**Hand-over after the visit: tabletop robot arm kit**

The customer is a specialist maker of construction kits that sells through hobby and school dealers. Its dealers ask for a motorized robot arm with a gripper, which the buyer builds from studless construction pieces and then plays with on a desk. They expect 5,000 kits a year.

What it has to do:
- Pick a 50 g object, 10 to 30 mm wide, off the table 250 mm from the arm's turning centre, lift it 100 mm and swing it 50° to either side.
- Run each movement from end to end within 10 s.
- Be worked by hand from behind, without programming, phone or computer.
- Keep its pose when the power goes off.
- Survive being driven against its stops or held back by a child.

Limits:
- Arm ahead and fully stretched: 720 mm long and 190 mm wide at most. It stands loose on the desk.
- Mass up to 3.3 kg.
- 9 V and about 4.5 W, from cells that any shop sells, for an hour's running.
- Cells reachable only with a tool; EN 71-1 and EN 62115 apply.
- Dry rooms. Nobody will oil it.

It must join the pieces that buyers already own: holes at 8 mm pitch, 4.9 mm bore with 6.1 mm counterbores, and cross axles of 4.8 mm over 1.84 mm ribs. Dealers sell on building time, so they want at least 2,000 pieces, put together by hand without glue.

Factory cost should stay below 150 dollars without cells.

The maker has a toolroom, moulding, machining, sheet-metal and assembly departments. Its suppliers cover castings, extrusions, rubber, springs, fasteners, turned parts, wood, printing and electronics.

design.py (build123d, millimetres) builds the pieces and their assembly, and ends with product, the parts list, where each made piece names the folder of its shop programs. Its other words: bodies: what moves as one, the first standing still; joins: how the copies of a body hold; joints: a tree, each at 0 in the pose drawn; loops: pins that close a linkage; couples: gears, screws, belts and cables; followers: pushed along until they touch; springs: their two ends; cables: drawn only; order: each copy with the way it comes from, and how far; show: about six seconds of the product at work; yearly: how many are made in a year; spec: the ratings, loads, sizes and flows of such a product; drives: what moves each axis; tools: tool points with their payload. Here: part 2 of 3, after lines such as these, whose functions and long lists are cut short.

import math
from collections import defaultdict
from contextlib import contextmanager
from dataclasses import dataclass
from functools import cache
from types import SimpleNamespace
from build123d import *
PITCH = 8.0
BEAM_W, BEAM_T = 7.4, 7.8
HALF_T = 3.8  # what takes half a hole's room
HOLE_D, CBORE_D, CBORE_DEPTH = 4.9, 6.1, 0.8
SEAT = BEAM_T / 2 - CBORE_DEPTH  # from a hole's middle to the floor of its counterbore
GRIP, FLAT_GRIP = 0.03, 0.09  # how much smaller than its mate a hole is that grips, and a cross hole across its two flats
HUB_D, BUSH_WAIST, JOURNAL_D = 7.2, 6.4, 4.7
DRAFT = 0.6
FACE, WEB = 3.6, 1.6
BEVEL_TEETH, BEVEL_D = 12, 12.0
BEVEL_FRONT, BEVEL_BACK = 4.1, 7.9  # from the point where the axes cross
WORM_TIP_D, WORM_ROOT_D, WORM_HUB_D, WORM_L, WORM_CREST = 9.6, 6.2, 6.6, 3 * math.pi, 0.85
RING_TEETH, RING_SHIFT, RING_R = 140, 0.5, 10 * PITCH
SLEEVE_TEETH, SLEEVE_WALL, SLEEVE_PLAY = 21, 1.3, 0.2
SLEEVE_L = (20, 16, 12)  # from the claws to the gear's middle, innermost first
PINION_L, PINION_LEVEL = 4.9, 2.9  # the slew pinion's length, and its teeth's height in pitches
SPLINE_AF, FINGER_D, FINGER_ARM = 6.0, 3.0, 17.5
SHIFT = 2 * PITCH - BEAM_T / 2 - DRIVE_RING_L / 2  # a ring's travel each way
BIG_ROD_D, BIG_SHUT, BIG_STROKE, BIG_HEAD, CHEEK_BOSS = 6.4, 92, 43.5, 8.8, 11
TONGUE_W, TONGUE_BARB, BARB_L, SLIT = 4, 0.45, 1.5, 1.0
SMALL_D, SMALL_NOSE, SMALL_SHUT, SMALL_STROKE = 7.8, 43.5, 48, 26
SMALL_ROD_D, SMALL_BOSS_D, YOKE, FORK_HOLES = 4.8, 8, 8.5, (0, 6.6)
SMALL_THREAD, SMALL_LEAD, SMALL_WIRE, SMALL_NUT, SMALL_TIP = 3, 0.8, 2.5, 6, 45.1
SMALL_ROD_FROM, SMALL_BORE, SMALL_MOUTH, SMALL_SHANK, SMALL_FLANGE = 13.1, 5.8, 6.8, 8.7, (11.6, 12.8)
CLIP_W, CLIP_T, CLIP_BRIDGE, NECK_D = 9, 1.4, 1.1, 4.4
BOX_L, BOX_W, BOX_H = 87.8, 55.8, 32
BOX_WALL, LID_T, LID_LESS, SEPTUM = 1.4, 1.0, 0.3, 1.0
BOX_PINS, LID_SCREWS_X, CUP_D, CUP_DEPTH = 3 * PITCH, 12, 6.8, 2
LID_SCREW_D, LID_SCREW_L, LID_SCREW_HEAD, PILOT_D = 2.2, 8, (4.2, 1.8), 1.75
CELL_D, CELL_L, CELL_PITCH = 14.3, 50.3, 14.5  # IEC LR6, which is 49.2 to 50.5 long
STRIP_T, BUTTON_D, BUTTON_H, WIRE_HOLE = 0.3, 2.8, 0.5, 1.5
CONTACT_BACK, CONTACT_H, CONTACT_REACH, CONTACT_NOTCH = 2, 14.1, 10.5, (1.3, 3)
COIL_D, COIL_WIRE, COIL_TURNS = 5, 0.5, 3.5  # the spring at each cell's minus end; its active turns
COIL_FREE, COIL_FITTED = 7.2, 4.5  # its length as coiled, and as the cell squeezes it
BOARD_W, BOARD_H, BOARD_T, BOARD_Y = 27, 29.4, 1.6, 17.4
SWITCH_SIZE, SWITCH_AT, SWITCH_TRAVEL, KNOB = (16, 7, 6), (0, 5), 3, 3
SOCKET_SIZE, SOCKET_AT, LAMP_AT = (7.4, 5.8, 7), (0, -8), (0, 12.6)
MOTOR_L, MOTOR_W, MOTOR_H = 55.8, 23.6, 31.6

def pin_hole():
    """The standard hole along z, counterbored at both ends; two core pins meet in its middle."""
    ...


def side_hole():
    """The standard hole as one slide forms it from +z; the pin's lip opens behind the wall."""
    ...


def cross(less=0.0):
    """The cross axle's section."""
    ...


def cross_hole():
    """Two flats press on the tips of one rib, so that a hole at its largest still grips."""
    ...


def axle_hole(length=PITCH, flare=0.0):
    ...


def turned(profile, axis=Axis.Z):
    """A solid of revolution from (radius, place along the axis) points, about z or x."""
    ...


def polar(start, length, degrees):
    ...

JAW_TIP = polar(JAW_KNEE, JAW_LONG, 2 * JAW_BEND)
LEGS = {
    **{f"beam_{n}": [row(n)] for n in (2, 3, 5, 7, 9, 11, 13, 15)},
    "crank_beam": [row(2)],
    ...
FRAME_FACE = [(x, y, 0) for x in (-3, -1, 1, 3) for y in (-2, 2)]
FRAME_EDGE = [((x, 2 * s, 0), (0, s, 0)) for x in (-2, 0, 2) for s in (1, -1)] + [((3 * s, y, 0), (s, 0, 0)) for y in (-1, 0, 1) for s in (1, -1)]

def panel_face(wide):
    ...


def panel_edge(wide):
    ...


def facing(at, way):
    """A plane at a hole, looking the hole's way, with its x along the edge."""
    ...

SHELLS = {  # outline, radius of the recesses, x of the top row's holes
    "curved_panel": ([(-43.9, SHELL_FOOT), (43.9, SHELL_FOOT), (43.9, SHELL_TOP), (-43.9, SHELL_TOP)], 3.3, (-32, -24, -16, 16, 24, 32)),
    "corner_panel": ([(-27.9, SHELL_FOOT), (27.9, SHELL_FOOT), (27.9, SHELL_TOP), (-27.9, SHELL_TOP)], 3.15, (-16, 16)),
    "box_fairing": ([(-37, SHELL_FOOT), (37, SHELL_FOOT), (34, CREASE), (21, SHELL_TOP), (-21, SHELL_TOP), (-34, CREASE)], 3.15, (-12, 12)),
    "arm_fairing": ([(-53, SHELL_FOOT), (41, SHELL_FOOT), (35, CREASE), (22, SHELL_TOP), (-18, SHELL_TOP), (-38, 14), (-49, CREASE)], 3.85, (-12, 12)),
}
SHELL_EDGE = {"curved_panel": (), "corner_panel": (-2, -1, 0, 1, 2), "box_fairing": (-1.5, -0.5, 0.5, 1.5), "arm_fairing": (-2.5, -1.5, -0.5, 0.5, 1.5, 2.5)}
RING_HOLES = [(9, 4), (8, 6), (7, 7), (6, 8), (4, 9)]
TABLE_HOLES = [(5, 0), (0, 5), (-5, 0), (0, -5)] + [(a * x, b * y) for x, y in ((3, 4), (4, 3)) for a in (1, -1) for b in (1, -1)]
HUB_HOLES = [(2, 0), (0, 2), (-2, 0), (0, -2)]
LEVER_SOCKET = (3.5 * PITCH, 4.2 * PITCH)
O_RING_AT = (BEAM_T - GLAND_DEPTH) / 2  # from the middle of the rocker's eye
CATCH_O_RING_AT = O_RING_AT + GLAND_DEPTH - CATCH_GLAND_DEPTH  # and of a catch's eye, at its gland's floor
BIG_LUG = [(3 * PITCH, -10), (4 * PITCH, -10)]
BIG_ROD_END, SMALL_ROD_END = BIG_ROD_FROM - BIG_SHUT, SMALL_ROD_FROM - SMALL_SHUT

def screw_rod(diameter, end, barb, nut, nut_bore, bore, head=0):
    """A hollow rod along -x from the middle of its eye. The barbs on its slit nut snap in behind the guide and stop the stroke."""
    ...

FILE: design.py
def make_actuator_cheek():
    """One of the two plates that hang an actuator on its cross axle; x along the actuator, y up."""
    holes = BIG_LUG
    with BuildPart() as cheek:
        with BuildSketch():
            Circle(CHEEK_BOSS / 2)
            SlotCenterPoint((holes[0][0] / 2 - 4, holes[0][1] / 2), (holes[0][0] - PITCH, holes[0][1]), BEAM_W)
            SlotCenterPoint(holes[0], holes[1], BEAM_W)
            Circle(HOLE_D / 2, mode=Mode.SUBTRACT)
            with Locations(*holes):
                add(cross_hole(), mode=Mode.SUBTRACT)
        extrude(amount=HALF_T / 2, both=True)
    return cheek.part


# ---------------------------------------------------------------- small actuator

SMALL_LIP, SMALL_THREAD_FROM = SMALL_ROD_FROM + SMALL_STROKE + BARB_L + 0.1, SMALL_FLANGE[1] + SMALL_LEAD
CLIP_SLOT = SMALL_FLANGE[0] - CLIP_T - 0.2  # where it begins


def make_small_housing():
    """A fork along x with two holes in each cheek, a slot for the thrust clip, and the tube."""
    inside, outside = PITCH + 0.1, 1.5 * PITCH - 0.1
    half = [(-BEAM_W / 2, inside), (YOKE, inside), (YOKE, 0), (22, 0), (22, 3), (13.5, outside), (-BEAM_W / 2, outside)]
    with BuildPart() as housing:
        with BuildSketch():
            Polygon(*half, align=None)
            mirror(about=Plane.XZ)
        extrude(amount=BEAM_W / 2, both=True)
        with BuildSketch(Plane.XZ):
            with Locations((2 * PITCH, 0)):
                SlotCenterToCenter(4 * PITCH, BEAM_W + 0.02)
        extrude(amount=2 * PITCH, both=True, mode=Mode.INTERSECT)
        add(turned([(0, YOKE), (SMALL_BOSS_D / 2, YOKE), (SMALL_BOSS_D / 2, 15), (SMALL_D / 2, 15.5), (SMALL_D / 2, SMALL_NOSE), (0, SMALL_NOSE)], Axis.X))
        add(small_bore(), mode=Mode.SUBTRACT)
        with Locations((CLIP_SLOT, 0, 0)):
            Box(CLIP_T + 0.2, CLIP_W + 1, PITCH + 1, align=(Align.MIN, Align.CENTER, Align.CENTER), mode=Mode.SUBTRACT)
        with BuildSketch(Plane.XY.offset(WEB / 2), Plane.XY.offset(-PITCH / 2 - WEB / 2)):
            Polygon((13.3, 4.6), (18.5, 4.6), (13.3, 10), (10.4, 10), (10.4, 6.4), (13.3, 6.4), align=None)
            mirror(about=Plane.XZ)
        extrude(amount=PITCH / 2, mode=Mode.SUBTRACT)
        with Locations(*[(x, 0, 0) for x in FORK_HOLES]):
            with Locations((0, 10, 0), (0, -10, 0)):
                Cylinder(HOLE_D / 2, 4, rotation=(90, 0, 0), mode=Mode.SUBTRACT)
    return housing.part


def small_bore():
    nose, shoulder = SMALL_ROD_D / 2 + 0.1, SMALL_FLANGE[1] + 0.1
    return turned([(0, PITCH), (SMALL_MOUTH / 2, PITCH), (SMALL_MOUTH / 2, shoulder), (SMALL_BORE / 2, shoulder), (SMALL_BORE / 2, SMALL_LIP), (nose, SMALL_LIP), (nose, SMALL_NOSE - 0.4), (nose + 0.4, SMALL_NOSE), (0, SMALL_NOSE)], Axis.X)


def make_thrust_clip():
    """It snaps over the input's neck from +z, and takes the push of the screw's flange."""
    with BuildPart() as clip:
        with BuildSketch(Plane.YZ):
            RectangleRounded(CLIP_W, BEAM_W, 0.8)
            with Locations((0, -CLIP_BRIDGE)):
                RectangleRounded(NECK_D + 0.2, BEAM_W, 0.6, mode=Mode.SUBTRACT)
            with Locations(*[(side * (NECK_D / 2 + 0.35), -1.6) for side in (1, -1)]):
                Circle(0.7)
        extrude(amount=CLIP_T / 2, both=True)
    return clip.part


def make_small_input():
    """It is pressed on the screw's knurled shank."""
    seat, journal, front = (SMALL_WIRE - GRIP) / 2, SMALL_MOUTH / 2 - 0.1, SMALL_FLANGE[0]
    with BuildPart() as coupling:
        add(turned([(0, PITCH), (journal, PITCH), (journal, CLIP_SLOT - 0.1), (NECK_D / 2, CLIP_SLOT - 0.1), (NECK_D / 2, front), (seat, front), (seat, SMALL_SHANK - 0.1), (0, SMALL_SHANK - 0.1)], Axis.X))
        with BuildSketch(Plane.YZ.offset(BEVEL_FRONT)):
            add(cross())
        extrude(amount=PITCH - BEVEL_FRONT)
    return coupling.part


def small_screw_outline(thread_d):
    r, collar, (back, front) = SMALL_WIRE / 2, SMALL_MOUTH / 2 - 0.15, SMALL_FLANGE
    return [(0, SMALL_SHANK), (r, SMALL_SHANK), (r, back), (collar, back), (collar, front), (r, front), (r, SMALL_THREAD_FROM), (thread_d / 2, SMALL_THREAD_FROM), (thread_d / 2, SMALL_TIP), (0, SMALL_TIP)]


def make_small_screw():
    with BuildPart() as screw:
        add(turned(small_screw_outline(SMALL_THREAD), Axis.X))
    return screw.part


def make_small_rod(nut_bore=SMALL_THREAD):
    return screw_rod(SMALL_ROD_D, SMALL_ROD_END, 0.4, SMALL_NUT, nut_bore, SMALL_THREAD + 0.1)


# ---------------------------------------------------------------- battery box and motor

RIM = BOX_H / 2 - LID_T
BAY_L, BAY_W = 2 * STRIP_T + COIL_FITTED + CELL_L + BUTTON_H, 3 * CELL_PITCH + 0.3
BAY_X, BAY_Y = BOX_WALL + BAY_L / 2 - BOX_L / 2, BOX_W / 2 - BOX_WALL - BAY_W / 2
BOARD_ROOM = BOX_L - BAY_L - 3 * BOX_WALL
BOARD_X = BOX_L / 2 - BOX_WALL - BOARD_ROOM / 2
PIN_BLOCKS = [(side * BOX_PINS, -3 * PITCH) for side in (1, -1)]
BOSS_ROOM = BOX_W - BAY_W - 3 * BOX_WALL
LID_SCREWS = [(side * LID_SCREWS_X, BOX_WALL + (BOSS_ROOM - BOX_W) / 2) for side in (1, -1)]
BOX_HOLES = [((x * BOX_PINS / PITCH, -3, z / 2), (0, -1, 0)) for x in (1, -1) for z in (1, -1)]
BUTTONS = (CELL_PITCH / 2, -CELL_PITCH / 2)  # along a contact, from its notches


def make_battery_shell():
    """Three cells lie on each side of its middle floor; the board stands in grooves beside them."""
    with BuildPart() as shell:
        with BuildSketch():
            RectangleRounded(BOX_L, BOX_W, 1.5)
        extrude(amount=RIM, taper=DRAFT)
        with BuildSketch(Plane.XY.offset(SEPTUM / 2)):
            Rectangle(BOX_L - 2 * BOX_WALL, BOX_W - 2 * BOX_WALL)
            with Locations((BAY_X, BAY_Y)):
                Rectangle(BAY_L + 2 * BOX_WALL, BAY_W + 2 * BOX_WALL, mode=Mode.SUBTRACT)
                Rectangle(BAY_L, BAY_W)
            with Locations(*[(x, y + SEAT - PITCH / 2) for x, y in PIN_BLOCKS]):
                Rectangle(BEAM_W, PITCH, mode=Mode.SUBTRACT)
            with Locations((BOARD_X, BOARD_Y + BOARD_T / 2)):
                with GridLocations(BOARD_ROOM, BOARD_T + 0.2 + BOX_WALL, 2, 2):
                    Rectangle(2.6, BOX_WALL, mode=Mode.SUBTRACT)
        extrude(amount=RIM, taper=-DRAFT, mode=Mode.SUBTRACT)
        with BuildSketch():  # the floor is open round the board, and for the wire between the layers
            with Locations((BOARD_X, BOX_W / 2 - BOX_WALL - 6.05)):
                Rectangle(BOARD_ROOM - 2.8, 12)
            with Locations((BOARD_X, BOARD_Y + BOARD_T / 2)):
                Rectangle(BOARD_ROOM - 0.1, BOARD_T + 0.15)
            with Locations((BAY_X - BAY_L / 2 + 3.6, BAY_Y + CELL_PITCH / 2)):
                Circle(1)
        extrude(amount=SEPTUM / 2 + 0.1, mode=Mode.SUBTRACT)
        with Locations((BAY_X, BAY_Y, SEPTUM / 2)):  # the ribs that the contacts straddle
            with GridLocations(BAY_L - 1, CELL_PITCH, 2, 2):
                Box(2, CONTACT_NOTCH[0] - 0.1, CONTACT_NOTCH[1] - 0.2, align=(Align.CENTER, Align.CENTER, Align.MIN))
        with Locations(*LID_SCREWS):  # the bosses of the lid's screws, each with a rib to both walls
            Cone(LID_SCREW_D + 0.25, LID_SCREW_D + 0.1, RIM - CUP_DEPTH, align=(Align.CENTER, Align.CENTER, Align.MIN))
        with BuildSketch():
            with Locations(*LID_SCREWS):
                Rectangle(1.2, BOSS_ROOM + 1)
        extrude(amount=RIM - CUP_DEPTH - 1, taper=DRAFT)
        with BuildSketch(Plane.XY.offset(RIM - CUP_DEPTH)):
            with Locations(*LID_SCREWS):
                Circle(PILOT_D / 2)
        extrude(amount=-LID_SCREW_L - 1, taper=DRAFT, mode=Mode.SUBTRACT)
        with BuildSketch(Plane.XY.offset(RIM)):  # the blocks of the pin holes are cored
            with Locations(*PIN_BLOCKS):
                Circle(1.5)
        extrude(amount=PITCH - RIM, taper=DRAFT, mode=Mode.SUBTRACT)
        with BuildSketch(Plane.XY.offset(2)):  # notches for the wires, and for knob, lamp and plug
            with Locations((BOARD_X, BOX_W / 2)):
                Rectangle(KNOB + 2 * SWITCH_TRAVEL + 1, 4)
        with BuildSketch(Plane.XY.offset(6)):
            with Locations((BAY_X + (BAY_L + BOX_WALL) / 2, BAY_Y - CELL_PITCH / 2)):
                Rectangle(BOX_WALL + 1, 2)
        extrude(amount=RIM, taper=-DRAFT, mode=Mode.SUBTRACT)
        mirror(about=Plane.XY)
        with Locations(*[facing(*hole) for hole in BOX_HOLES]):
            add(side_hole(), mode=Mode.SUBTRACT)
    return shell.part


def make_battery_lid():
    with BuildPart() as lid:
        with BuildSketch():
            RectangleRounded(BOX_L - LID_LESS, BOX_W - LID_LESS, 1.4)
        extrude(amount=LID_T)
        with Locations(*[(x, y, LID_T) for x, y in LID_SCREWS]):
            Cylinder(CUP_D / 2, LID_T + CUP_DEPTH, align=(Align.CENTER, Align.CENTER, Align.MAX))
            CounterBoreHole(LID_SCREW_D / 2 + 0.1, LID_SCREW_HEAD[0] / 2 + 0.25, CUP_DEPTH, PITCH)
    return lid.part


def make_lid_screw():
    (head_d, head_h), r = LID_SCREW_HEAD, LID_SCREW_D / 2
    with BuildPart() as screw:
        add(turned([(0, -LID_SCREW_L), (0.2, -LID_SCREW_L), (r, 1.8 - LID_SCREW_L), (r, 0), (head_d / 2, 0), (head_d / 2, 1), (1.4, head_h), (0, head_h)]))
    return screw.part


def contact(cells):
    """A notched plate that lies on the bay's wall. Its button meets a cell's plus pole, or centres the spring for a minus pole."""
    with BuildPart() as plate:
        with BuildSketch():
            with Locations((CONTACT_REACH, 0)):
                Rectangle(CONTACT_REACH + (CONTACT_REACH if cells == 2 else CONTACT_BACK), CONTACT_H, align=(Align.MAX, Align.CENTER))
            with GridLocations(0, CONTACT_H, 1, 2):
                Rectangle(CONTACT_NOTCH[0], 2 * CONTACT_NOTCH[1], mode=Mode.SUBTRACT)
            Circle(WIRE_HOLE / 2, mode=Mode.SUBTRACT)
        extrude(amount=STRIP_T)
        for level, mode in ((STRIP_T, Mode.ADD), (0, Mode.SUBTRACT)):
            with Locations(*[(x, 0, level) for x in BUTTONS[:cells]]):
                Cone(BUTTON_D / 2 + BUTTON_H, BUTTON_D / 2, BUTTON_H, align=(Align.CENTER, Align.CENTER, Align.MIN), mode=mode)
    return plate.part


def make_cell_link():
    return contact(2)


def make_cell_terminal():
    return contact(1)


def make_cell_spring():
    with BuildPart() as spring:
        with BuildSketch():
            Circle(COIL_D / 2)
            Circle(COIL_D / 2 - COIL_WIRE, mode=Mode.SUBTRACT)
        extrude(amount=COIL_FITTED)
    return spring.part


def make_board():
    with BuildPart() as board:
        Box(BOARD_W, BOARD_H, BOARD_T, align=(Align.CENTER, Align.CENTER, Align.MIN))
    return board.part


def make_cell():
    with BuildPart() as cell:
        add(turned([(0, 0), (6.75, 0), (CELL_D / 2, 0.5), (CELL_D / 2, 48.6), (6.75, 49.1), (2.55, 49.1), (2.55, CELL_L), (0, CELL_L)]))
    return cell.part


def make_switch_case():
    with BuildPart() as case:
        Box(*SWITCH_SIZE, align=(Align.CENTER, Align.CENTER, Align.MIN))
        with Locations((0, 0, SWITCH_SIZE[2])):
            Box(KNOB + 2 * SWITCH_TRAVEL, KNOB + 0.1, SWITCH_SIZE[2], mode=Mode.SUBTRACT)
    return case.part


def make_switch_knob():
    with BuildPart() as knob:
        with Locations((0, 0, SWITCH_SIZE[2] / 2)):
            Box(KNOB, KNOB, 9, align=(Align.CENTER, Align.CENTER, Align.MIN))
    return knob.part


def plug_body(more=0.0):
    """A two-pole plug of 2.5 pitch with its keying rib, from the socket's floor."""
    with BuildPart() as body:
        with BuildSketch(Plane.XY.offset(1.5)):
            Rectangle(5.7 + more, 4 + more)
            with Locations((0, 2)):
                Rectangle(1.2 + more, 1)
        extrude(amount=9.5)
    return body.part


def make_socket():
    with BuildPart() as socket:
        Box(*SOCKET_SIZE, align=(Align.CENTER, Align.CENTER, Align.MIN))
        add(plug_body(-GRIP), mode=Mode.SUBTRACT)
    return socket.part


def make_plug():
    return plug_body()


MOTOR_HOLES = [((x, 0, -0.5), (0, 0, 1)) for x in (1, -1)]


def make_motor_case():
    """Its face is at z = 0, with the output in the middle of two pin holes."""
    with BuildPart() as case:
        with BuildSketch(Plane.XY.offset(-0.1)):
            with Locations((0, (MOTOR_W - MOTOR_H) / 2)):
                RectangleRounded(MOTOR_W, MOTOR_H, 6)
        extrude(amount=-MOTOR_L)
        Cylinder(HUB_D / 2 + 0.05, 2 * PITCH + 2, mode=Mode.SUBTRACT)
        with Locations(*[Vector(at) * PITCH for at, _ in MOTOR_HOLES]):
            add(pin_hole(), mode=Mode.SUBTRACT)
    return case.part


def make_motor_output():
    with BuildPart() as output:
        add(turned([(0, -PITCH - 1), (HUB_D / 2, -PITCH - 1), (HUB_D / 2, -0.1), (0, -0.1)]))
        add(axle_hole(2 * PITCH), mode=Mode.SUBTRACT)
    return output.part


# ---------------------------------------------------------------- how the pieces connect

X, Y, Z = Vector(1, 0, 0), Vector(0, 1, 0), Vector(0, 0, 1)
ABS, ACETAL, NYLON = "ABS", "acetal (POM)", "PA6"
BLACK, DARK, GREY, WHITE, RED, BLUE, TAN, YELLOW = "black", "dark grey", "grey", "white", "red", "blue", "tan", "yellow"
TINTS = {BLACK: "#24252b", DARK: "#5f626b", GREY: "#a5a9b8", WHITE: "#e9e9ee", RED: "#b3161f", BLUE: "#1552b4", TAN: "#d2bb8c", YELLOW: "#f0c52c"}


@dataclass
class Kind:
    """What a shape offers to its neighbours; places are in pitches."""
    material: str
    holes: tuple = ()  # place and way out of each mouth that takes a pin where it meets another
    spares: tuple = ()  # holes that stay empty unless a step fills them
    pegs: tuple = ()  # where its own pin ends lie
    key: tuple = ()  # both ends of its cross axle
    keyways: tuple = ()  # the middles of its cross holes
    teeth: int = 0
    wheel_at: float = 0  # mm along z to the middle of its teeth


def through(places, way=(0, 0, 1)):
    return [(tuple(Vector(p)), tuple(side * Vector(way))) for p in places for side in (1, -1)]


def beam_kind(name, keyed=()):
    return Kind(ABS, through({p for leg in LEGS[name] for p in leg} - set(keyed)), keyways=keyed)


def shell_kind(name):
    top_row = [(x / PITCH, 2, -1) for x in SHELLS[name][2]]
    ends = [((5 * s, 2, -1), (s, 0, 0)) for s in (1, -1) if name == "curved_panel"]
    return Kind(ABS, [((x, 0, 0), (0, -1, 0)) for x in SHELL_EDGE[name]] + ends + through(top_row))


MIDDLE, MITRE_AT = [(0, 0, 0)], -(BEVEL_FRONT + BEVEL_BACK) / 2
LUG = [(x / PITCH, 0, z / PITCH) for x, z in BIG_LUG]
KINDS = {
    **{name: beam_kind(name) for name in LEGS},
    "crank_beam": beam_kind("crank_beam", [(0, 0)]),
    "jaw_beam": beam_kind("jaw_beam", [(0, 0), JAW_TIP]),
    "frame": Kind(ABS, through(FRAME_FACE) + FRAME_EDGE),
    **{f"panel_{n}": Kind(ABS, panel_edge(n), panel_face(n)) for n in (3, 5)},
    **{name: shell_kind(name) for name in ("curved_panel", "corner_panel", "box_fairing")},
    **{f"arm_fairing_{side}": shell_kind("arm_fairing") for side in ("near", "far")},
    **{f"nose_fairing_{side}": Kind(ABS, keyways=MIDDLE) for side in ("near", "far")},
    "pin": Kind(ACETAL, pegs=[(0, 0, -0.5), (0, 0, 0.5)]),
    "long_pin": Kind(ACETAL, pegs=[(0, 0, -0.5), (0, 0, 0.5), (0, 0, 1.5)]),
    "axle_pin": Kind(ACETAL, pegs=[(0, 0, -0.5)], key=((0, 0, 0), (0, 0, 1))),
    "long_axle_pin": Kind(ACETAL, pegs=[(0, 0, -0.5)], key=((0, 0, 0), (0, 0, 2))),
    "eye_pin": Kind(ACETAL, through(MIDDLE, (0, 1, 0)), pegs=[(0, 0, -1)]),
    **{f"axle_{n}": Kind(ACETAL, key=((0, 0, -n / 2), (0, 0, n / 2))) for n in range(2, 17)},
    **{name: Kind(ACETAL, keyways=MIDDLE) for name in ("bush", "half_bush", "claw_bush", "roller", "ring_sleeve", "slip_hub")},
    "joiner": Kind(ACETAL, keyways=[(0, 0, -0.5), (0, 0, 0.5)]),
    "line_connector": Kind(ACETAL, spares=MIDDLE, keyways=[(0, 0, -1), (0, 0, 1)]),
    **{f"gear_{n}": Kind(ACETAL if n == 12 else NYLON, keyways=MIDDLE, teeth=n) for n in (8, 12, 16, 20, 24)},  # the slew pinion has 12
    "double_bevel_gear": Kind(NYLON, keyways=MIDDLE, teeth=20),
    "bevel_gear": Kind(NYLON, keyways=[(0, 0, MITRE_AT / PITCH)], teeth=BEVEL_TEETH, wheel_at=MITRE_AT),
    "free_bevel_gear": Kind(NYLON, teeth=BEVEL_TEETH, wheel_at=MITRE_AT),
    **{name: Kind(NYLON, teeth=n) for name, n in (("idler_gear", 20), ("claw_gear", 16), ("pivot_gear", 20), ("clutch_gear", 16), ("slip_gear", 16))},
    "worm": Kind(ACETAL, keyways=MIDDLE, teeth=1),
    **{f"sleeve_{n}": Kind(material, teeth=SLEEVE_TEETH, wheel_at=SLEEVE_L[n]) for n, material in enumerate((NYLON, ACETAL, NYLON))},
    "ring_quarter": Kind(ABS, through(RING_HOLES), [(0, RING_R / PITCH, 0)]),
    "turntable_ring": Kind(ABS, through(TABLE_HOLES)),
    "turntable_hub": Kind(ABS, through(HUB_HOLES)),
    "pinion_bracket": beam_kind("beam_5"),
    "driving_ring": Kind(ACETAL),
    "lever_catch": Kind(NYLON, keyways=[(0, 0, sum(LEVER_SOCKET) / 2 / PITCH)]),
    "rocker": Kind(NYLON, key=((0, -1.5, 0), (0, 1.5, 0))),
    "actuator_tail": Kind(ABS, keyways=LUG),
    "actuator_cheek": Kind(NYLON, keyways=[(x, z, 0) for x, _, z in LUG]),
    "actuator_barrel": Kind(ABS),
    **{name: Kind("cold-heading steel C10C") for name in ("actuator_screw", "small_screw")},
    **{name: Kind(ACETAL, key=((0.5, 0, 0), (1, 0, 0))) for name in ("actuator_input", "small_input")},
    **{name: Kind(ACETAL, keyways=MIDDLE) for name in ("actuator_rod", "small_rod")},
    **{name: Kind(ACETAL) for name in ("thrust_plate", "thrust_clip")},
    "small_housing": Kind(NYLON),
    "battery_shell": Kind(ABS, BOX_HOLES),
    "battery_lid": Kind(ABS),
    **{name: Kind("steel DC01") for name in ("cell_link", "cell_terminal")},
    "cell_spring": Kind("spring steel"),
    "board": Kind("FR4"),
    "motor_case": Kind("", MOTOR_HOLES),
    "motor_output": Kind("", keyways=[(0, 0, -0.5)]),
    **{name: Kind("") for name in ("o_ring", "lid_screw", "cell", "switch_case", "switch_knob", "socket", "plug")},
}


# ---------------------------------------------------------------- building steps

@dataclass(eq=False)
class Copy:
    kind: str
    colour: str
    plane: Plane
    body: str
    name: str = ""

    @property
    def piece(self):
        return f"{self.kind.replace('_', ' ').capitalize()} {self.colour}".strip()

    def way(self, vector):
        x, y, z = vector
        return self.plane.x_dir * x + self.plane.y_dir * y + self.plane.z_dir * z

    def point(self, pitches):
        return self.plane.origin + self.way(Vector(pitches) * PITCH)


@dataclass
class Step:
    copies: list
    moves: list  # from its place outward; the last is only a direction
    pinned: bool = True
    group: str = ""
    steps: list = None


FLOOR = Plane((0, 0, PITCH + BEAM_T / 2))  # the grid of base and turret; the skids lie one layer under it
PIN_EVERY, CLEAR_TRAVEL = 3, 8 * PITCH  # a further pin for so many holes that meet; how far a piece starts outside
site = SimpleNamespace(frame=FLOOR, body="base", come=Z, steps=[])
COPIES, JOINTS, JOINS, COUPLES, LOOPS, FOLLOWERS = [], {}, [], [], [], []


@contextmanager
def building(**changes):
    """For a while, build in another frame, on another body or from another side."""
    before = dict(vars(site))
    vars(site).update(changes)
    yield
    vars(site).update(before)


def way(vector):
    x, y, z = vector
    return site.frame.x_dir * x + site.frame.y_dir * y + site.frame.z_dir * z


def point(pitches):
    return site.frame.origin + way(Vector(pitches) * PITCH)


def frame_at(at, x, z):
    return Plane(point(at), way(x), way(z))


def moves(come):
    come = site.come if come is None else come
    return [way(move) * PITCH for move in come[:-1]] + [way(come[-1]).normalized()] if isinstance(come, list) else [way(come).normalized()]


@contextmanager
def group(name, side=None, pinned=True, **changes):
    """What is built inside is built aside, and put on as one from that side."""
    step, first = Step([], moves(side), pinned, name, []), len(COPIES)
    with building(steps=step.steps, **changes):
        yield
    step.copies = COPIES[first:]
    site.steps.append(step)


def put(kind, colour, at=(0, 0, 0), z=Z, x=None, come=None, body=None, pinned=True):
    x = (Y if abs(z.X) > 0.5 else X) if x is None else x
    copy = Copy(kind, colour, frame_at(at, x - z * x.dot(z) / z.dot(z), z), body or site.body)
    COPIES.append(copy)
    site.steps.append(Step([copy], moves(come), pinned))
    return copy


def beam(colour, first, last, holes=None, **how):
    run = Vector(last) - Vector(first)
    return put(f"beam_{round(run.length) + 1}", colour, first, site.come if holes is None else holes, run, **how)


def bent(kind, colour, corner, long, short, **how):
    return put(kind, colour, corner, long.cross(short), long, **how)


def pin(first, toward, colour=BLACK, kind="pin", **how):
    """A pin whose first end is pushed into the hole at first; the rest stands out toward the next hole."""
    return put(kind, colour, Vector(first) + toward / 2, toward, **{"come": toward, **how})


def eye(colour, at, peg, axis, **how):
    return put("eye_pin", colour, at, -peg, peg.cross(axis), **{"come": -peg, **how})


def axle(colour, first, last, **how):
    run = Vector(last) - Vector(first)
    return put(f"axle_{round(run.length) + 1}", colour, (Vector(first) + Vector(last)) / 2, run, **how)


def joint(body, at, axis, on=None, name=None, **more):
    JOINTS[body] = {"name": name or body, "type": "hinge", "on": on or site.body, "moves": body, "at": point(at), "axis": way(axis).normalized(), **more}


def join(a, b, how="press"):
    JOINS.append((a, b, how))

class Shaft:
    """A body that turns about a line of the grid; places on it are its coordinate along that line."""

    def __init__(self, name, at, axis, on=None):
        self.name, self.axis, self.foot = name, axis, Vector(at) - axis * Vector(at).dot(axis)
        self.rib = way(Y if axis == X else X)
        joint(name, at, axis, on)

    def keyed(self, copy):
        """Turns a piece that was put in another frame so that its cross hole fits this shaft."""
        copy.body, copy.plane = self.name, Plane(copy.plane.origin, self.rib, copy.plane.z_dir)

    def add(self, kind, colour, along, facing=1, body=None, **how):
        return put(kind, colour, self.foot + self.axis * along, self.axis * facing, body=body or self.name, **how)

    def axle(self, colour, first, last, **how):
        return self.add(f"axle_{round(last - first) + 1}", colour, (first + last) / 2, **how)

    def mitre(self, apex, side, colour=TAN, backed=True, **how):
        """A keyed mitre gear on the given side of the point where the axes cross, with a half bush behind it."""
        if backed:
            self.add("half_bush", DARK, apex + 1.25 * side, **how)
        return self.add("bevel_gear", colour, apex, -side, **how)

    def claw(self, apex, side, **how):
        """A mitre gear that the shaft drives by one claw; the claws stand opposite, so that a joint can turn the gear freely."""
        self.add("claw_bush", DARK, apex + (BEVEL_BACK + HALF_T / 2 + 0.1) / PITCH * side, -side, **how)
        joint(f"{self.name} claw", self.foot + self.axis * apex, self.axis, self.name)
        across = X + (self.axis * -side).cross(X)
        return self.add("free_bevel_gear", DARK, apex, -side, f"{self.name} claw", x=across, **how)


def claw_gear(name, cross_axle, colour, along, side):
    """An actuator's cross axle swings with the actuator, in the free play of the gear that drives it."""
    joint(name, cross_axle.foot, cross_axle.axis)
    JOINTS[cross_axle.name] = {**JOINTS.pop(cross_axle.name), "on": name}
    with group(name, side):
        cross_axle.add("claw_gear", colour, along, -1, name)
        cross_axle.add("claw_bush", DARK, along - 0.25, come=-cross_axle.axis)


def free(name, kind, colour, at, z, **how):
    """A gear that turns by itself on an axle."""
    joint(name, at, z)
    return put(kind, colour, at, z, body=name, **how)


# ---------------------------------------------------------------- gear trains

def turn(body, degrees, riders=()):
    """Sets a body, with all that it carries, further round its hinge."""
    axis, carried = Axis((0, 0, 0), JOINTS[body]["axis"]), {body, *riders}
    carried |= {name for name, hinge in JOINTS.items() if hinge["on"] == body}
    for copy in COPIES:
        if copy.body in carried:
            copy.plane = Plane(copy.plane.origin, copy.plane.x_dir.rotate(axis, degrees), copy.plane.z_dir)


def wheels(body):
    """(copy, teeth, middle) of each set of teeth on a body."""
    for copy in (c for c in COPIES if c.body == body and KINDS[c.kind].teeth):
        yield copy, KINDS[copy.kind].teeth, copy.point((0, 0, KINDS[copy.kind].wheel_at / PITCH))
        if copy.kind == "pivot_gear":
            yield copy, BEVEL_TEETH, copy.point((0, 0, 1 + MITRE_AT / PITCH))


def off_mesh(pair):
    (a, teeth_a, middle_a), (b, teeth_b, middle_b) = pair
    gap = middle_b - middle_a
    if abs(a.plane.z_dir.dot(b.plane.z_dir)) > 0.5:
        return abs(gap.length - (teeth_a + teeth_b) / 2) + abs(gap.dot(a.plane.z_dir))
    return abs(gap.length - (PITCH if 1 in (teeth_a, teeth_b) else -MITRE_AT * math.sqrt(2))) + (0 if teeth_a == teeth_b or 1 in (teeth_a, teeth_b) else PITCH)


def bearing(copy, toward):
    """Degrees round a gear from its first tooth to a direction, and the way that its rim runs there."""
    return math.degrees(math.atan2(toward.dot(copy.plane.y_dir), toward.dot(copy.plane.x_dir))), copy.plane.z_dir.cross(toward)


def mesh(driver, follower, riders=(), follows=None):
    """Turns the follower until its teeth lie in the driver's gaps, and couples the two."""
    (a, teeth_a, middle_a), (b, teeth_b, middle_b) = min(((p, q) for p in wheels(driver) for q in wheels(follower)), key=off_mesh)
    (angle_a, rim_a), (angle_b, rim_b) = bearing(a, middle_b - middle_a), bearing(b, middle_a - middle_b)
    sense_a, sense_b = (round(copy.plane.z_dir.dot(JOINTS[copy.body]["axis"])) for copy in (a, b))
    if teeth_b == 1:  # a worm's crest runs toward its -z as it turns
        same = -math.copysign(1, rim_a.dot(b.plane.z_dir))
        wanted = 180 + 360 * WORM_L / 2 / math.pi + same * angle_a * teeth_a
    else:
        same = math.copysign(1, rim_a.dot(rim_b))
        wanted = 180 + same * angle_a * teeth_a
    turn(follower, sense_b * ((angle_b * teeth_b - wanted + 180) % 360 - 180) / teeth_b, riders)
    COUPLES.append({"follows": follows or follower, "drive": driver, "ratio": same * sense_a * sense_b * teeth_a / teeth_b, "between": [b, a]})
    return b, a


def train(*bodies):
    for driver, follower in zip(bodies, bodies[1:]):
        mesh(driver, follower)


def cross_joint(driver, shaft, crossed, claw=None, riders=()):
    """The shaft follows the drive; the body behind its claw takes up, in the free play, what the crossed joint adds."""
    claw = claw or f"{shaft} claw"
    # Driven, a claw takes up its play and bears; the crossed joint then turns the idle train behind it
    pair, axis = mesh(driver, claw, riders, follows=shaft), JOINTS[crossed]["axis"]
    ratio = round(JOINTS[claw]["axis"].dot(axis)) or COUPLES[-1]["ratio"] * round(JOINTS[driver]["axis"].dot(axis))
    COUPLES.append({"follows": claw, "drive": crossed, "ratio": ratio, "between": list(pair)})


# ---------------------------------------------------------------- pins and joins

def cell(place):
    return tuple(round(v, 2) + 0.0 for v in place)


def on_key(place, ends):
    run, off = ends[1] - ends[0], place - ends[0]
    return 0 < off.dot(run) < run.dot(run) and off.cross(run).length < 0.1 * run.length


def keys():
    return [(copy, [copy.point(end) for end in KINDS[copy.kind].key]) for copy in COPIES if KINDS[copy.kind].key]


def spread(places, count):
    """Some of the places, as far apart as they lie."""
    places = sorted(places)
    return {places[round(n * (len(places) - 1) / (count - 1))] for n in range(count)} if places else ()


def fit_pins(steps, taken, outer_ends):
    """Before each step, pins go into the free holes that meet the new piece's holes along its way in."""
    mouths = {}
    for step in list(steps):
        if step.group:
            fit_pins(step.steps, taken, outer_ends)
        come = step.moves[0].normalized()
        own = [(copy, copy.point(at), copy.way(out)) for copy in step.copies for at, out in KINDS[copy.kind].holes]
        meeting, pins = defaultdict(dict), []
        for copy, place, out in own:
            under = cell(place - come * PITCH)
            other = mouths.get((under, cell(come)))
            if step.pinned and other and other.body == copy.body and out.dot(come) < -0.99 and cell(place) not in taken:
                meeting[copy, other][under] = place
        for (copy, _), places in meeting.items():
            empty = [under for under in places if under not in taken]
            for under in spread(empty, 2 + len(places) // PIN_EVERY):
                pins.append(Copy("pin", BLACK, Plane(places[under] - come * PITCH / 2, copy.plane.x_dir if abs(copy.plane.x_dir.dot(come)) < 0.1 else copy.plane.y_dir, come), copy.body))
                taken |= {under, cell(places[under])}
                outer_ends[cell(places[under]), cell(come)] = pins[-1]
            for under in spread([u for u in places if (u, cell(come)) in outer_ends and u not in empty], 2) if len(empty) < 2 else ():
                longer = outer_ends.pop((under, cell(come)))
                longer.kind, longer.colour = "long_pin", BLUE
                taken.add(cell(places[under]))
        if pins:
            COPIES.extend(pins)
            steps.insert(next(n for n, s in enumerate(steps) if s is step), Step(pins, [come]))
        mouths.update({(cell(place), cell(out)): copy for copy, place, out in own})


def connect():
    """Fits the pins, names the copies, and lists what snaps and what is pressed together."""
    holes, axles = defaultdict(list), keys()
    for copy in COPIES:
        for at in {at for at, _ in KINDS[copy.kind].holes} | set(KINDS[copy.kind].spares):
            holes[cell(copy.point(at))].append(copy)
    taken = {cell(copy.point(at)) for copy in COPIES for at in KINDS[copy.kind].pegs}
    taken |= {cell(a + (b - a).normalized() * PITCH * n / 2) for _, (a, b) in axles for n in range(round(2 * (b - a).length / PITCH) + 1)}
    fit_pins(site.steps, taken, {})
    counts = defaultdict(int)
    for copy in COPIES:
        counts[copy.piece] += 1
        copy.name = f"{copy.piece}-{counts[copy.piece]}"
        for at in KINDS[copy.kind].pegs:
            JOINS.extend((copy, other, "snap") for other in holes[cell(copy.point(at))])
        for at in map(copy.point, KINDS[copy.kind].keyways):
            JOINS.extend((copy, other, "press") for other, ends in axles if other.body == copy.body and on_key(at, ends))


def order(steps):
    """The steps as the product lists them; each travels until it is outside what is there."""
    listed, there = [], []
    for step in steps:
        spots = [tuple(copy.point(at)) for copy in step.copies for at in [(0, 0, 0), *KINDS[copy.kind].key, *(at for at, _ in KINDS[copy.kind].holes)]]
        out = tuple(step.moves[-1])
        along = lambda places: [sum(p * o for p, o in zip(place, out)) for place in places]
        travel = round(max(max(along(there or spots)) - min(along(spots)), 0) + CLEAR_TRAVEL)
        if step.group:
            listed.append({"group": step.group, "steps": order(step.steps)})
        names = [f"@{step.group}"] if step.group else [copy.name for copy in step.copies]
        path = {"path": [list(cell(move)) for move in step.moves[:-1]] + [list(cell(step.moves[-1] * travel))]}
        listed.append({"put": names, **(path if len(step.moves) > 1 else {"from": [round(v, 6) for v in out], "travel": travel})})
        there += spots
    return listed


# ---------------------------------------------------------------- layout, in pitches: across, along, up

SIDES, NUMBER = (-1, 1), {-1: 1, 1: 2}
SHAFT_LEVEL, LEVER_ROW, LEVER_LEVEL = 2, 20, 5
STATIONS = {"slew": -6, "shoulder": -4, "grip": -2, "elbow": 0, "wrist": 2}
BULKHEADS, CLUTCH_ROWS = (17, 23), (18, 22)
LAY_SHAFT, REVERSE_SHAFT, MOTOR_SHAFT = (3, 0, 4), (4, 0, 2), (5, 0, 5)
SLEW_PINION, SLEEVE_MEET, BATTERY_AT = (-7, 4, 0), 5.5, (-2, 28, 3.5)
# The outer and the inner eye of each roller's axle
ROLLERS = {(8, 0): (7, 0), (-8, 0): (-7, 0), (0, -8): (0, -6), (7, -4): (5, -3), (-7, -4): (-5, -3), (5, -6): (3, -4), (-5, -6): (-3, -4), (4, 7): (3, 5)}
SLEEVES = {"wrist": 0, "grip": 1, "shoulder": 2}
SHOULDER_AT, ACTUATOR_AT, TOWER_ROW = (0, -2, 12), (0, 4, 16), 3
LIFT_1, FALL_2, FALL_3, JAW_ANGLE = 40.8, 33, 70.5, 26
SHOULDER_PIVOT, LIFT_EYE, ELBOW_BASE, ELBOW_PIVOT = (0, -1, 5), (0, 13, 7), (0, 11, 5), (0, 19, 0)  # in link 1
ELBOW_EYE, WRIST_BASE, WRIST_PIVOT = (0, -3, 2), (0, 2, 5), (0, 8, 0)  # in link 2
WRIST_EYE, GRIP_BASE, JAW_PIVOT, JAW_LINK = (0, -3, 4), (0, 6, 2), (2, 10, 2), 4  # in link 3
# The grip runs from shut to widest, where its actuator's stroke ends
RANGES = {"slew": [-65, 65], "shoulder": [0, 43], "elbow": [0, 45], "wrist": [-38, 0], "grip": [-5.6, 9.4]}
LEVER_SWING, ROCKER_SWING = (round(math.degrees(math.asin((SHIFT - 0.1) / arm)), 1) for arm in (FINGER_ARM, 2 * PITCH))


def link_frame(parent, pivot_in_parent, degrees, pivot=(0, 0, 0)):
    along, up = (Vector(0, *polar((0, 0), 1, angle)) for angle in (180 - degrees, 90 - degrees))
    origin = parent.from_local_coords(Vector(pivot_in_parent) * PITCH) - (along * pivot[1] + up * pivot[2]) * PITCH
    return Plane(origin, -X, up)


LINK_1 = link_frame(FLOOR, SHOULDER_AT, LIFT_1, SHOULDER_PIVOT)
LINK_2 = link_frame(LINK_1, ELBOW_PIVOT, -FALL_2)
LINK_3 = link_frame(LINK_2, WRIST_PIVOT, -FALL_3)
PARTS = {}  # the copies that the product names


def across(colour, half, j, k, holes=None, **how):
    """A beam across the robot, centred."""
    return beam(colour, (-half, j, k), (half, j, k), holes, **how)


# ---------------------------------------------------------------- base

def ring(name, level):
    with group(name):
        for side in SIDES:
            with group(f"{name} half {NUMBER[side]}", Y * side):
                put("ring_quarter", BLACK, (0, 0, level), x=X * side)
                quarter = put("ring_quarter", BLACK, (0, 0, level), x=Y * side, come=-Z)
    return quarter


def floor():
    for s in SIDES:
        for end in SIDES:
            put("frame", GREY, (6 * s, 7 * end, 0), x=Y)
    for j in range(-3, 4):
        across(BLACK, 7, j, 0)
    for i in range(-3, 4):
        for end in SIDES:
            beam(BLACK, (i, 4 * end, 0), (i, 10 * end, 0))
    with building(come=-Y):
        across(BLACK, 7, -11, 0)
    for s in SIDES:
        with building(come=X * s):
            beam(BLACK, (9 * s, -5, 0), (9 * s, 5, 0))
            eye(BLACK, (10 * s, 0, 0), -X * s, Z)
    for j in range(11, 31):  # the box's floor
        across(BLACK, 7, j, 0)


def ties():
    for s in SIDES:
        bent("l_beam_2x4", BLACK, (7 * s, 0, 1), Y * s, X * s)
    bent("l_beam_2x4", BLACK, (-6, -4, 1), Y, -X)
    bent("l_beam_2x4", BLACK, (-5, -4, 1), X, Y)
    for first, last in [((7, -4), (7, -2)), ((-7, 2), (-7, 4)), ((4, -4), (4, 6)), ((-4, 0), (-4, 6)), ((-6, 0), (-6, 2)), ((0, 2), (0, 4)), ((-3, 4), (-1, 4)), ((1, 4), (3, 4)),
                        *[((-3, j), (3, j)) for j in (-7, 5, 6)], ((-2, 7), (4, 7)), ((-5, -6), (5, -6)), ((-1, -8), (1, -8)),
                        *[((i, -5), (i, -3 if i < 1 else -1)) for i in range(-1, 4)], ((5, -4), (5, 4)), ((-5, 0), (-5, 2))]:
        beam(BLACK, (*first, 1), (*last, 1))
    for j in (11, 12, 13, 14, 15, 25, 26, 27, 28, 30):  # the foot of the box's front wall, and what the battery box lies on
        across(BLACK, 7, j, 1)
    across(BLACK, 6, 29, 1)


def skids():  # they tie the floor together from below, and lift the jaws' tips off the table
    for s in SIDES:
        pin((5 * s, 26, 0), -Z)
    for i in range(-6, 7):
        for first, last in {6: [(-5, 5)], 5: [(-3, 3), (11, 25), (26, 30)]}.get(abs(i), [(-8, 6), (7, 21), (22, 30)] if i % 2 else [(-8, 0), (1, 15), (16, 30)]):
            beam(BLACK, (i, first, -1), (i, last, -1), Z, come=-Z)


def base_frame():
    with group("floor"):
        floor()
        ties()
        skids()
    for at in [(10, 0, 0), (-10, 0, 0), (0, 10, 0), (0, -10, 0)]:
        pin(at, Z, BLUE, "axle_pin")
    ring("lower ring", 1)
    rollers()
    for k, first in ((2, 0), (3, -2), (4, -2)):  # the posts of the bridge
        beam(BLACK, (5, first, k), (5, 4, k))
    beam(BLACK, (-5, 0, 2), (-5, 2, 2))


def rollers():
    for n, (outer, inner) in enumerate(ROLLERS.items(), 1):
        out = Vector(outer) - Vector(inner)
        with group(f"roller {n}", frame=frame_at((*outer, SHAFT_LEVEL), out, Z), come=X):
            eye(BLACK, (0, 0, 0), -Z, X)
            shaft = Shaft(f"roller {n}", (0, 0, 0), X)
            shaft.axle(DARK, -max(round(out.length), 2), 2)
            if out.length > 1:
                shaft.add("half_bush", DARK, -0.75, come=-X)
            eye(BLACK, (-out.length, 0, 0), -Z, X, come=-X)
            if out.length == 1:
                shaft.add("half_bush", DARK, -1.75, come=-X)
            shaft.add("bush", DARK, 1)
            shaft.add("roller", GREY, 2)


# ---------------------------------------------------------------- gearbox and shafts

def bulkhead(j, top):
    for k in range(2, top + 1):
        across(DARK, 7, j, k)


def output_shaft(name, shaft):
    """From the gearbox forward to the slew pinion or to the slew axis."""
    i, back = STATIONS[name], BULKHEADS[0] - 3
    bearings, tip = {"slew": ((13, 8, 2), 1), "shoulder": ((13, 6, 0), -1), "grip": ((13, 4), 3), "elbow": ((13, 6, 2), 1), "wrist": ((13, 4), 3)}[name]
    shaft.add("joiner", DARK, back + 0.5)
    shaft.axle(DARK if back - tip > 12 else BLACK, tip, back)
    for j in bearings:
        if (name, j) == ("slew", 2):
            for kind, along in (("bush", 7), ("bush", 6), ("half_bush", 5.25), ("worm", SLEW_PINION[1]), ("half_bush", 2.75)):  # they pass the worm's thrust to both bearings
                shaft.add(kind, GREY if kind == "worm" else DARK, along)
        eye(BLACK, (i, j, SHAFT_LEVEL), -Z, Y, come=-Y)
    if name == "slew":
        shaft.add("bush", DARK, tip)
    elif name == "elbow":
        shaft.claw(tip - 1, 1)
    else:
        shaft.mitre(tip - 1, 1)


def gearbox():
    front, rear = BULKHEADS
    with group("gearbox", come=-Y):
        for i in (-7, -5, -3, 1, 3, 7):
            beam(BLACK, (i, rear + 1, 1), (i, rear + 1, 7))
        for i, k in [(-7, 7), (3, 7), (-5, 6), (1, 6), (7, 3), (7, 5)]:  # for the battery's bay
            pin((i, rear + 1, k), Y)
        bulkhead(rear, 7)
        for i in (-7, -3, 3, 7):
            eye(BLACK, (i, rear, 1), -Z, Y, come=-Y)
        shafts = {name: Shaft(f"{name} station", (i, LEVER_ROW, SHAFT_LEVEL), Y) for name, i in STATIONS.items()}
        lay, reverse, motor = Shaft("lay shaft", LAY_SHAFT, Y), Shaft("reverse shaft", REVERSE_SHAFT, Y), Shaft("motor", MOTOR_SHAFT, Y)
        reverse.axle(BLACK, front - 1, rear)
        reverse.add("gear_16", GREY, CLUTCH_ROWS[1])
        for name, shaft in shafts.items():
            shaft.axle(GREY, front - 2, rear)
            free(f"{name} reverse gear", "clutch_gear", RED, (STATIONS[name], CLUTCH_ROWS[1], SHAFT_LEVEL), -Y)
        for name, shaft in shafts.items():
            at = (STATIONS[name], LEVER_ROW, SHAFT_LEVEL)
            shaft.add("ring_sleeve", WHITE, LEVER_ROW)
            joint(f"{name} ring", at, Y, shaft.name, type="slide", range=[-SHIFT, SHIFT])
            PARTS[f"{name} ring"] = shaft.add("driving_ring", DARK, LEVER_ROW, body=f"{name} ring")
        for name, i in STATIONS.items():
            free(f"{name} forward gear", "clutch_gear", RED, (i, CLUTCH_ROWS[0], SHAFT_LEVEL), Y)
        reverse.add("bush", DARK, CLUTCH_ROWS[0])
        motor.axle(BLACK, front, rear + 1)
        motor.add("bush", DARK, CLUTCH_ROWS[1])
        motor.add("slip_hub", WHITE, CLUTCH_ROWS[0] + 1)
        motor.add("slip_gear", WHITE, CLUTCH_ROWS[0])
        lay.axle(BLACK, front - 1, rear)
        lay.add("gear_20", GREY, CLUTCH_ROWS[0])
        put("frame", DARK, (-2, LEVER_ROW, LEVER_LEVEL))
        put("frame", DARK, (7, LEVER_ROW, 4), X, Z)
        for j in reversed(CLUTCH_ROWS):
            beam(DARK, (-7, j, 6), (3, j, 6))
            across(DARK, 6, j, 7)
        across(BLACK, 7, CLUTCH_ROWS[0], 8)
        bulkhead(front, 8)
        for i in (-7, -3, 7):
            eye(BLACK, (i, front, 1), -Z, Y, come=-Y)
        for i, foot in ((-7, 1), (-5, 2), (-3, 1), (-1, 2), (1, 2), (6, 2), (7, 1)):
            beam(BLACK, (i, front - 1, foot), (i, front - 1, foot + 6))
        lay.add("gear_20", GREY, front - 1)
        reverse.add("gear_16", GREY, front - 1)
        for name, shaft in shafts.items():
            output_shaft(name, shaft)
        levers()
        with group("motor", Y, frame=frame_at((MOTOR_SHAFT[0], rear + 0.5, MOTOR_SHAFT[2]), X, -Y), come=Z):
            PARTS["motor"] = [put("motor_case", ""), put("motor_output", "", body="motor")]


def levers():
    for name, i in list(STATIONS.items())[1:]:
        at = (i, LEVER_ROW, LEVER_LEVEL)
        joint(f"{name} lever", at, X, range=[-LEVER_SWING, LEVER_SWING])
        side = X if i else -X  # where a bush shuts its gland
        with group(f"{name} lever", Z, body=f"{name} lever", come=Z):
            PARTS[f"{name} lever"] = put("lever_catch", RED, at, x=side.cross(Z))
            PARTS[f"{name} brake"] = put("o_ring", "", Vector(at) + side * CATCH_O_RING_AT / PITCH, side, come=side)
            axle(RED, Vector(at) + Z * 4, Vector(at) + Z * 7)
    with building(come=-X):
        for i in (-3, -1, 3):
            put("bush", DARK, (i, LEVER_ROW, LEVER_LEVEL), X, come=Z)
        post = axle(GREY, (-6, LEVER_ROW, LEVER_LEVEL), (3, LEVER_ROW, LEVER_LEVEL))
        put("crank_beam", BLACK, (-6, LEVER_ROW, LEVER_LEVEL), X, Y)
    for name in list(STATIONS)[1:]:
        JOINTS[f"{name} lever"]["holds_by"] = [PARTS[f"{name} brake"], post]


def slew_rocker():
    """It slides in with the foot of its wall; a crank beam keeps its post from turning."""
    at = Vector(STATIONS["slew"] - 2, LEVER_ROW, SHAFT_LEVEL)
    joint("slew lever", at, Z, range=[-ROCKER_SWING, ROCKER_SWING])
    with group("rocker post", -X):
        beam(BLACK, (at.X, 11, 0), (at.X, 21, 0))
        put("crank_beam", BLACK, at - Z, x=Y)
        post = axle(BLACK, at - Z * 2, at + Z)
        with group("rocker", body="slew lever"):
            PARTS["slew lever"] = put("rocker", BLACK, at)
            brake = put("o_ring", "", at - Z * O_RING_AT / PITCH, come=-Z)
            for end in SIDES:
                put("bush", RED, at + Y * end, Y, come=Y * end)
    JOINTS["slew lever"]["holds_by"] = [brake, post]


def lower_drives():
    """The gearbox is lowered onto the upright shafts; then their gears and the lower halves of the sleeves go on."""
    spots = {"wrist": (2, 2), "grip": (-2, 2), "shoulder": (-4, -2)}
    stubs = {name: Shaft(f"{name} lower stub", (*at, 0), Z) for name, at in spots.items()}
    second, centre = Shaft("shoulder second stub", (-2, -2, 0), Z), Shaft("centre axle", (0, 0, 0), Z, "turret")
    pinion = Shaft("slew pinion", SLEW_PINION, Z)
    for shaft in (*stubs.values(), second):
        shaft.axle(BLACK, 0, 5)
    centre.axle(BLACK, 0, 10)
    for shaft in (*stubs.values(), centre):
        shaft.mitre(SHAFT_LEVEL, -1)
    second.add("bush", DARK, 1)
    pinion.add("long_axle_pin", TAN, 1.5)
    pinion.add("gear_8", DARK, SHAFT_LEVEL)
    gearbox()
    PARTS["slew pinion"] = pinion.add("gear_12", BLACK, PINION_LEVEL)
    put("pinion_bracket", BLACK, (-5, 0, 3), x=Y)
    centre.add("bush", DARK, SHAFT_LEVEL)
    stubs["shoulder"].add("gear_16", GREY, 3)
    second.add("gear_16", GREY, 3)
    stubs["grip"].add("half_bush", DARK, 2.75)
    for (name, n), shaft in zip(SLEEVES.items(), (stubs["wrist"], stubs["grip"], second)):
        free(f"{name} lower sleeve", f"sleeve_{n}", DARK, (0, 0, SLEEVE_MEET), -Z, x=Y)
        shaft.add("gear_24", DARK, SLEEVE_MEET - SLEEVE_L[n] / PITCH)
    stubs["wrist"].add("bush", DARK, 4)
    stubs["grip"].add("half_bush", DARK, 4.25)
    beam(BLACK, (-5, -2, 4), (-5, 4, 4))
    for j in (-2, 2, 3, 4):
        across(BLACK, 5, j, 5)
    put("turntable_ring", BLACK, (0, 0, 6), body="turret")
    put("turntable_hub", GREY, (0, 0, 6))
    return centre


# ---------------------------------------------------------------- rear box

BATTERY = Plane(FLOOR.from_local_coords(Vector(BATTERY_AT) * PITCH))
BOARD = Plane(BATTERY.from_local_coords((BOARD_X, BOARD_Y, 0)), -X, Y)
CELL_LEVEL = (SEPTUM + CELL_D) / 2


def battery_box():
    mm = lambda *place: Vector(place) / PITCH
    for at, _ in (BOX_HOLES[0], BOX_HOLES[-1]):  # two pins, across the corners, let a hand pull it out
        pin(Vector(BATTERY_AT) + at - Y, Y)
    with group("battery box", Y, pinned=False, frame=BATTERY):
        put("battery_shell", GREY)
        with group("board", Z, frame=BOARD):
            board = put("board", "")
            with group("switch"):
                case = put("switch_case", "", mm(*SWITCH_AT, BOARD_T))
                joint("switch", mm(*SWITCH_AT, BOARD_T), X, type="slide", range=[-SWITCH_TRAVEL, SWITCH_TRAVEL])
                JOINTS["switch"]["holds_by"] = [put("switch_knob", "", mm(*SWITCH_AT, BOARD_T), body="switch"), case]
            socket = put("socket", "", mm(*SOCKET_AT, BOARD_T))
            join(case, board, "solder")
            join(socket, board, "solder")
        for layer in SIDES:
            plus = {n: layer * (1 if n else -1) for n in (-1, 0, 1)}  # the end of the bay that each cell's plus pole faces
            at = lambda end, off_wall, n: mm(BAY_X + end * (BAY_L / 2 - off_wall), BAY_Y + n * CELL_PITCH, layer * CELL_LEVEL)
            with building(come=Z * layer):
                for end in SIDES:
                    for kind, gap, cells in (("cell_link", end, (0, end)), ("cell_terminal", -end, (-end,))):
                        sprung = [n for n in cells if plus[n] != end]
                        with group(f"{kind.replace('_', ' ')} {NUMBER[layer]}.{NUMBER[end]}", come=-X * end) if sprung else building():
                            plate = put(kind, "", at(end, 0, gap / 2), -X * end, Y * gap)
                            for n in sprung:  # its end turn is soft-soldered to the plate, round the button
                                join(put("cell_spring", "", at(end, STRIP_T, n), -X * end), plate, "solder")
                for n in plus:
                    put("cell", "", at(-plus[n], STRIP_T + COIL_FITTED, n), X * plus[n])
                put("battery_lid", DARK, mm(0, 0, layer * RIM), Z * layer, X * layer)
                for x, y in LID_SCREWS:
                    put("lid_screw", "", mm(x, y, layer * (RIM + LID_T - CUP_DEPTH)), Z * layer)
    with building(frame=BOARD):
        join(put("plug", "", mm(*SOCKET_AT, BOARD_T)), socket)


def box_walls():
    slew_rocker()
    for s in SIDES:
        layers = [[(22, 30)], [(8, 18), (22, 23), (24, 25)], [(8, 18), (22, 30)], [(8, 18), (19, 29)]]
        if s > 0:  # the far wall has no rocker
            layers[:3] = [[(11, 21), (22, 30)], [(8, 18), (21, 25), (19, 20)], [(8, 18), (22, 30), (19, 21)]]
        for k, runs in enumerate(layers):
            for first, last in runs:
                beam(BLACK, (8 * s, first, k), (8 * s, last, k))
            if k == 1:
                bent("l_beam_2x4", BLACK, (8 * s, 29, k), -Y, -X * s)


def box_front():
    for i in range(-7, 8, 2):
        beam(BLACK, (i, 11, 2), (i, 15, 2))
    for k in range(3, 9):
        for j in range(11 if k == 3 else 13, 16):
            across(BLACK, 7, j, k)


def battery_bay():  # its roof and its far wall
    with building(come=Y):
        for j in range(BULKHEADS[1] + 2, 31):
            beam(BLACK, (-7, j, 6), (3, j, 6))
            across(BLACK, 7, j, 7)
            beam(BLACK, (7, j, 2), (7, j, 6))


def front_cover():
    for i in (-1, 7):
        pin((i, 14, 8), Z)
    with group("front cover", come=-X):
        put("panel_5", BLACK, (3, 16, 9))
        for i in range(-3, -8, -1):
            beam(BLACK, (i, 14, 9), (i, 18, 9))
    with group("box fairing"):
        beam(BLACK, (-6, 11, 11), (-6, 17, 11), X)
        for j in (11, 14):
            pin((-6, j, 11), -X, BLUE)
        put("box_fairing", BLACK, (-8, 12.5, 9), -X, -Y, come=-X)


def box_top():
    with group("box top"):
        with building(come=-Y):
            for j, colour in zip(range(30, 24, -1), (GREY, DARK, BLACK, GREY, BLACK, GREY)):
                across(colour, 6 if j == 29 else 7, j, 8)
                for s in SIDES if j == 29 else ():
                    eye(BLACK, (7 * s, j, 8), X * s, Y, come=-Y)
            put("panel_3", BLACK, (1, 23, 8))
            for j, long, short in ((24, [-7], [-6]), (23, [-5], []), (22, [], [-6])):  # two pins in each joint
                for i in long:
                    pin((i, j + 1, 8), -Y, BLUE, "long_pin")
                for i in short:
                    pin((i, j + 1, 8), -Y)
                beam(BLACK, (-7, j, 8), (-5, j, 8))
        with building(come=X):
            beam(BLACK, (7, 22, 8), (7, 24, 8))
        for s in SIDES:
            with group(f"box side {NUMBER[s]}", X * s):
                put("panel_5", GREY, (8 * s, 25, 6), X * s, Y)
                put("panel_5", GREY, (8 * s, 14, 6), X * s, Y, come=-Y)
        with building(come=Y):
            for s in SIDES:
                bent("l_beam_2x4", BLACK, (8 * s, 31, 8), -Z, -X * s)
            pin((-6, 31, 8), -Y, BLUE, "long_pin", come=Y)
            beam(BLACK, (-6, 31, 8), (-4, 31, 8))
            beam(BLACK, (0, 31, 8), (4, 31, 8))


# ---------------------------------------------------------------- turret

def skirt():
    with group("skirt"):
        for k in (6, 9):
            put("panel_3", RED, (0, -10, k), -Y)
        with group("front step", -Z):
            put("frame", GREY, (0, -9, 4))
            eye(BLACK, (0, -10, 4), -Y, Z, come=[Y * 1.2, Z])
            for s in SIDES:
                pin((3 * s, -9, 4), X * s)
                beam(RED, (4 * s, -10, 4), (4 * s, -9, 4), X, come=X * s, pinned=False)
        for s in SIDES:
            with building(come=X * s):
                pin((6 * s, -10, 4), -X * s, BLACK, "long_pin", come=X * s)
                for i in (6, 7):
                    beam(RED, (i * s, -10, 4), (i * s, -10, 10))
                put("corner_panel", RED, (8 * s, -10, 7), -Y, -Z * s)
            with group(f"skirt side {NUMBER[s]}", Y):
                for k in (5, 8):
                    put("panel_3", RED, (10 * s, -3, k), X * s, Y)
            put("corner_panel", RED, (8 * s, 4, 7), Y, Z * s, come=Y)
        for at in [(10, 0, 4), (-10, 0, 4), (0, -10, 4)]:  # into the laps of the upper ring
            pin(at, -Z, BLUE, "axle_pin")


def turret_core():
    inner = {4: [(7, -8, -6), (6, -9, -7)], 5: [(7, -9, -8), (6, -9, -8)], 6: [(7, -9, 5), (6, -9, 5)], 7: [(7, -9, 5), (6, -9, 5), (5, -9, 5), (4, 3, 9)]}
    rows = {4: [(4, 9), (4, 8)], 5: [(4, 9), (4, 8), (7, -7), (5, -8), (5, -9)], 6: [(4, 9), (4, 8), (4, 7), (5, -7), (5, -8), (5, -9)], 7: [(3, j) for j in (5, 7, 8, 9)] + [(4, j) for j in (-7, -8, -9)]}
    for k in range(4, 8):
        for s in SIDES:
            for i, first, last in [(9, -8, 2), (8, -8, 2), *inner[k]]:
                beam(BLACK, (i * s, first, k), (i * s, last, k))
        for half, j in rows[k]:
            across(BLACK, half, j, k)


def turret_deck():
    for s in SIDES:
        for j in range(-8, 3):
            beam(BLACK, (5 * s, j, 8), (9 * s, j, 8))
    for half, j in [(7, -9), (4, -8), (7, 4), (7, 5), (6, 6), (6, 7), (4, 8), (4, 9)]:
        across(BLACK, half, j, 8)
    across(RED, 3, -9, 9)
    across(RED, 3, -9, 10)
    for k in (9, 10):
        for s in SIDES:
            for colour, i, first, last in [(RED, 9, -7, 1), (RED, 8, -8, 2), *[(RED, i, -9, 5) for i in (7, 6, 5)], (BLACK, 4, 1, 9), (BLACK, 3, 1, 9), (BLACK, 2, -2, 6), (BLACK, 1, 3, 9)]:
                beam(colour, (i * s, first, k), (i * s, last, k))
    beam(BLACK, (0, 4, 9), (0, 6, 9))
    beam(BLACK, (0, -2, 10), (0, 6, 10))


def upper_drives(centre):
    """Gears first, then the deck over them, then the upright axles through both."""
    spots = {"shoulder": (2, 2), "grip": (2, -2), "wrist": (-2, -2), "elbow": (0, -2)}
    stubs = {name: Shaft(f"{name} upper stub", (*at, 0), Z) for name, at in spots.items()}
    tower = Shaft("tower stub", (2, ACTUATOR_AT[1], 0), Z)
    for name, n in reversed(SLEEVES.items()):
        joint(f"{name} upper sleeve", (0, 0, SLEEVE_MEET), -Z, f"{name} lower sleeve")
        put(f"sleeve_{n}", DARK, (0, 0, SLEEVE_MEET), body=f"{name} upper sleeve")
        stubs[name].add("gear_24", DARK, SLEEVE_MEET + SLEEVE_L[n] / PITCH)
    stubs["shoulder"].add("bush", DARK, 8)
    stubs["grip"].add("half_bush", DARK, 8.25)
    centre.add("gear_16", DARK, 9)
    stubs["elbow"].add("gear_16", DARK, 9)
    turret_deck()
    for name, first in (("grip", 7), ("wrist", 8), ("elbow", 9)):
        stubs[name].axle(DARK, first, 11)
        stubs[name].claw(SHOULDER_AT[2], -1)
    stubs["shoulder"].axle(DARK, 7, 12)
    tower.axle(DARK, 8, 13)
    for j in (1, TOWER_ROW, 5):
        across(BLACK, 7, j, 11)
    for shaft in (stubs["shoulder"], tower):
        shaft.add("bush", RED, 11)
        shaft.add("gear_16", DARK, 12)
    tower.mitre(ACTUATOR_AT[2] - 2, -1, DARK)
    for s in SIDES:
        for i in (5, 6, 7):
            beam(RED, (i * s, -8, 11), (i * s, 0, 11))
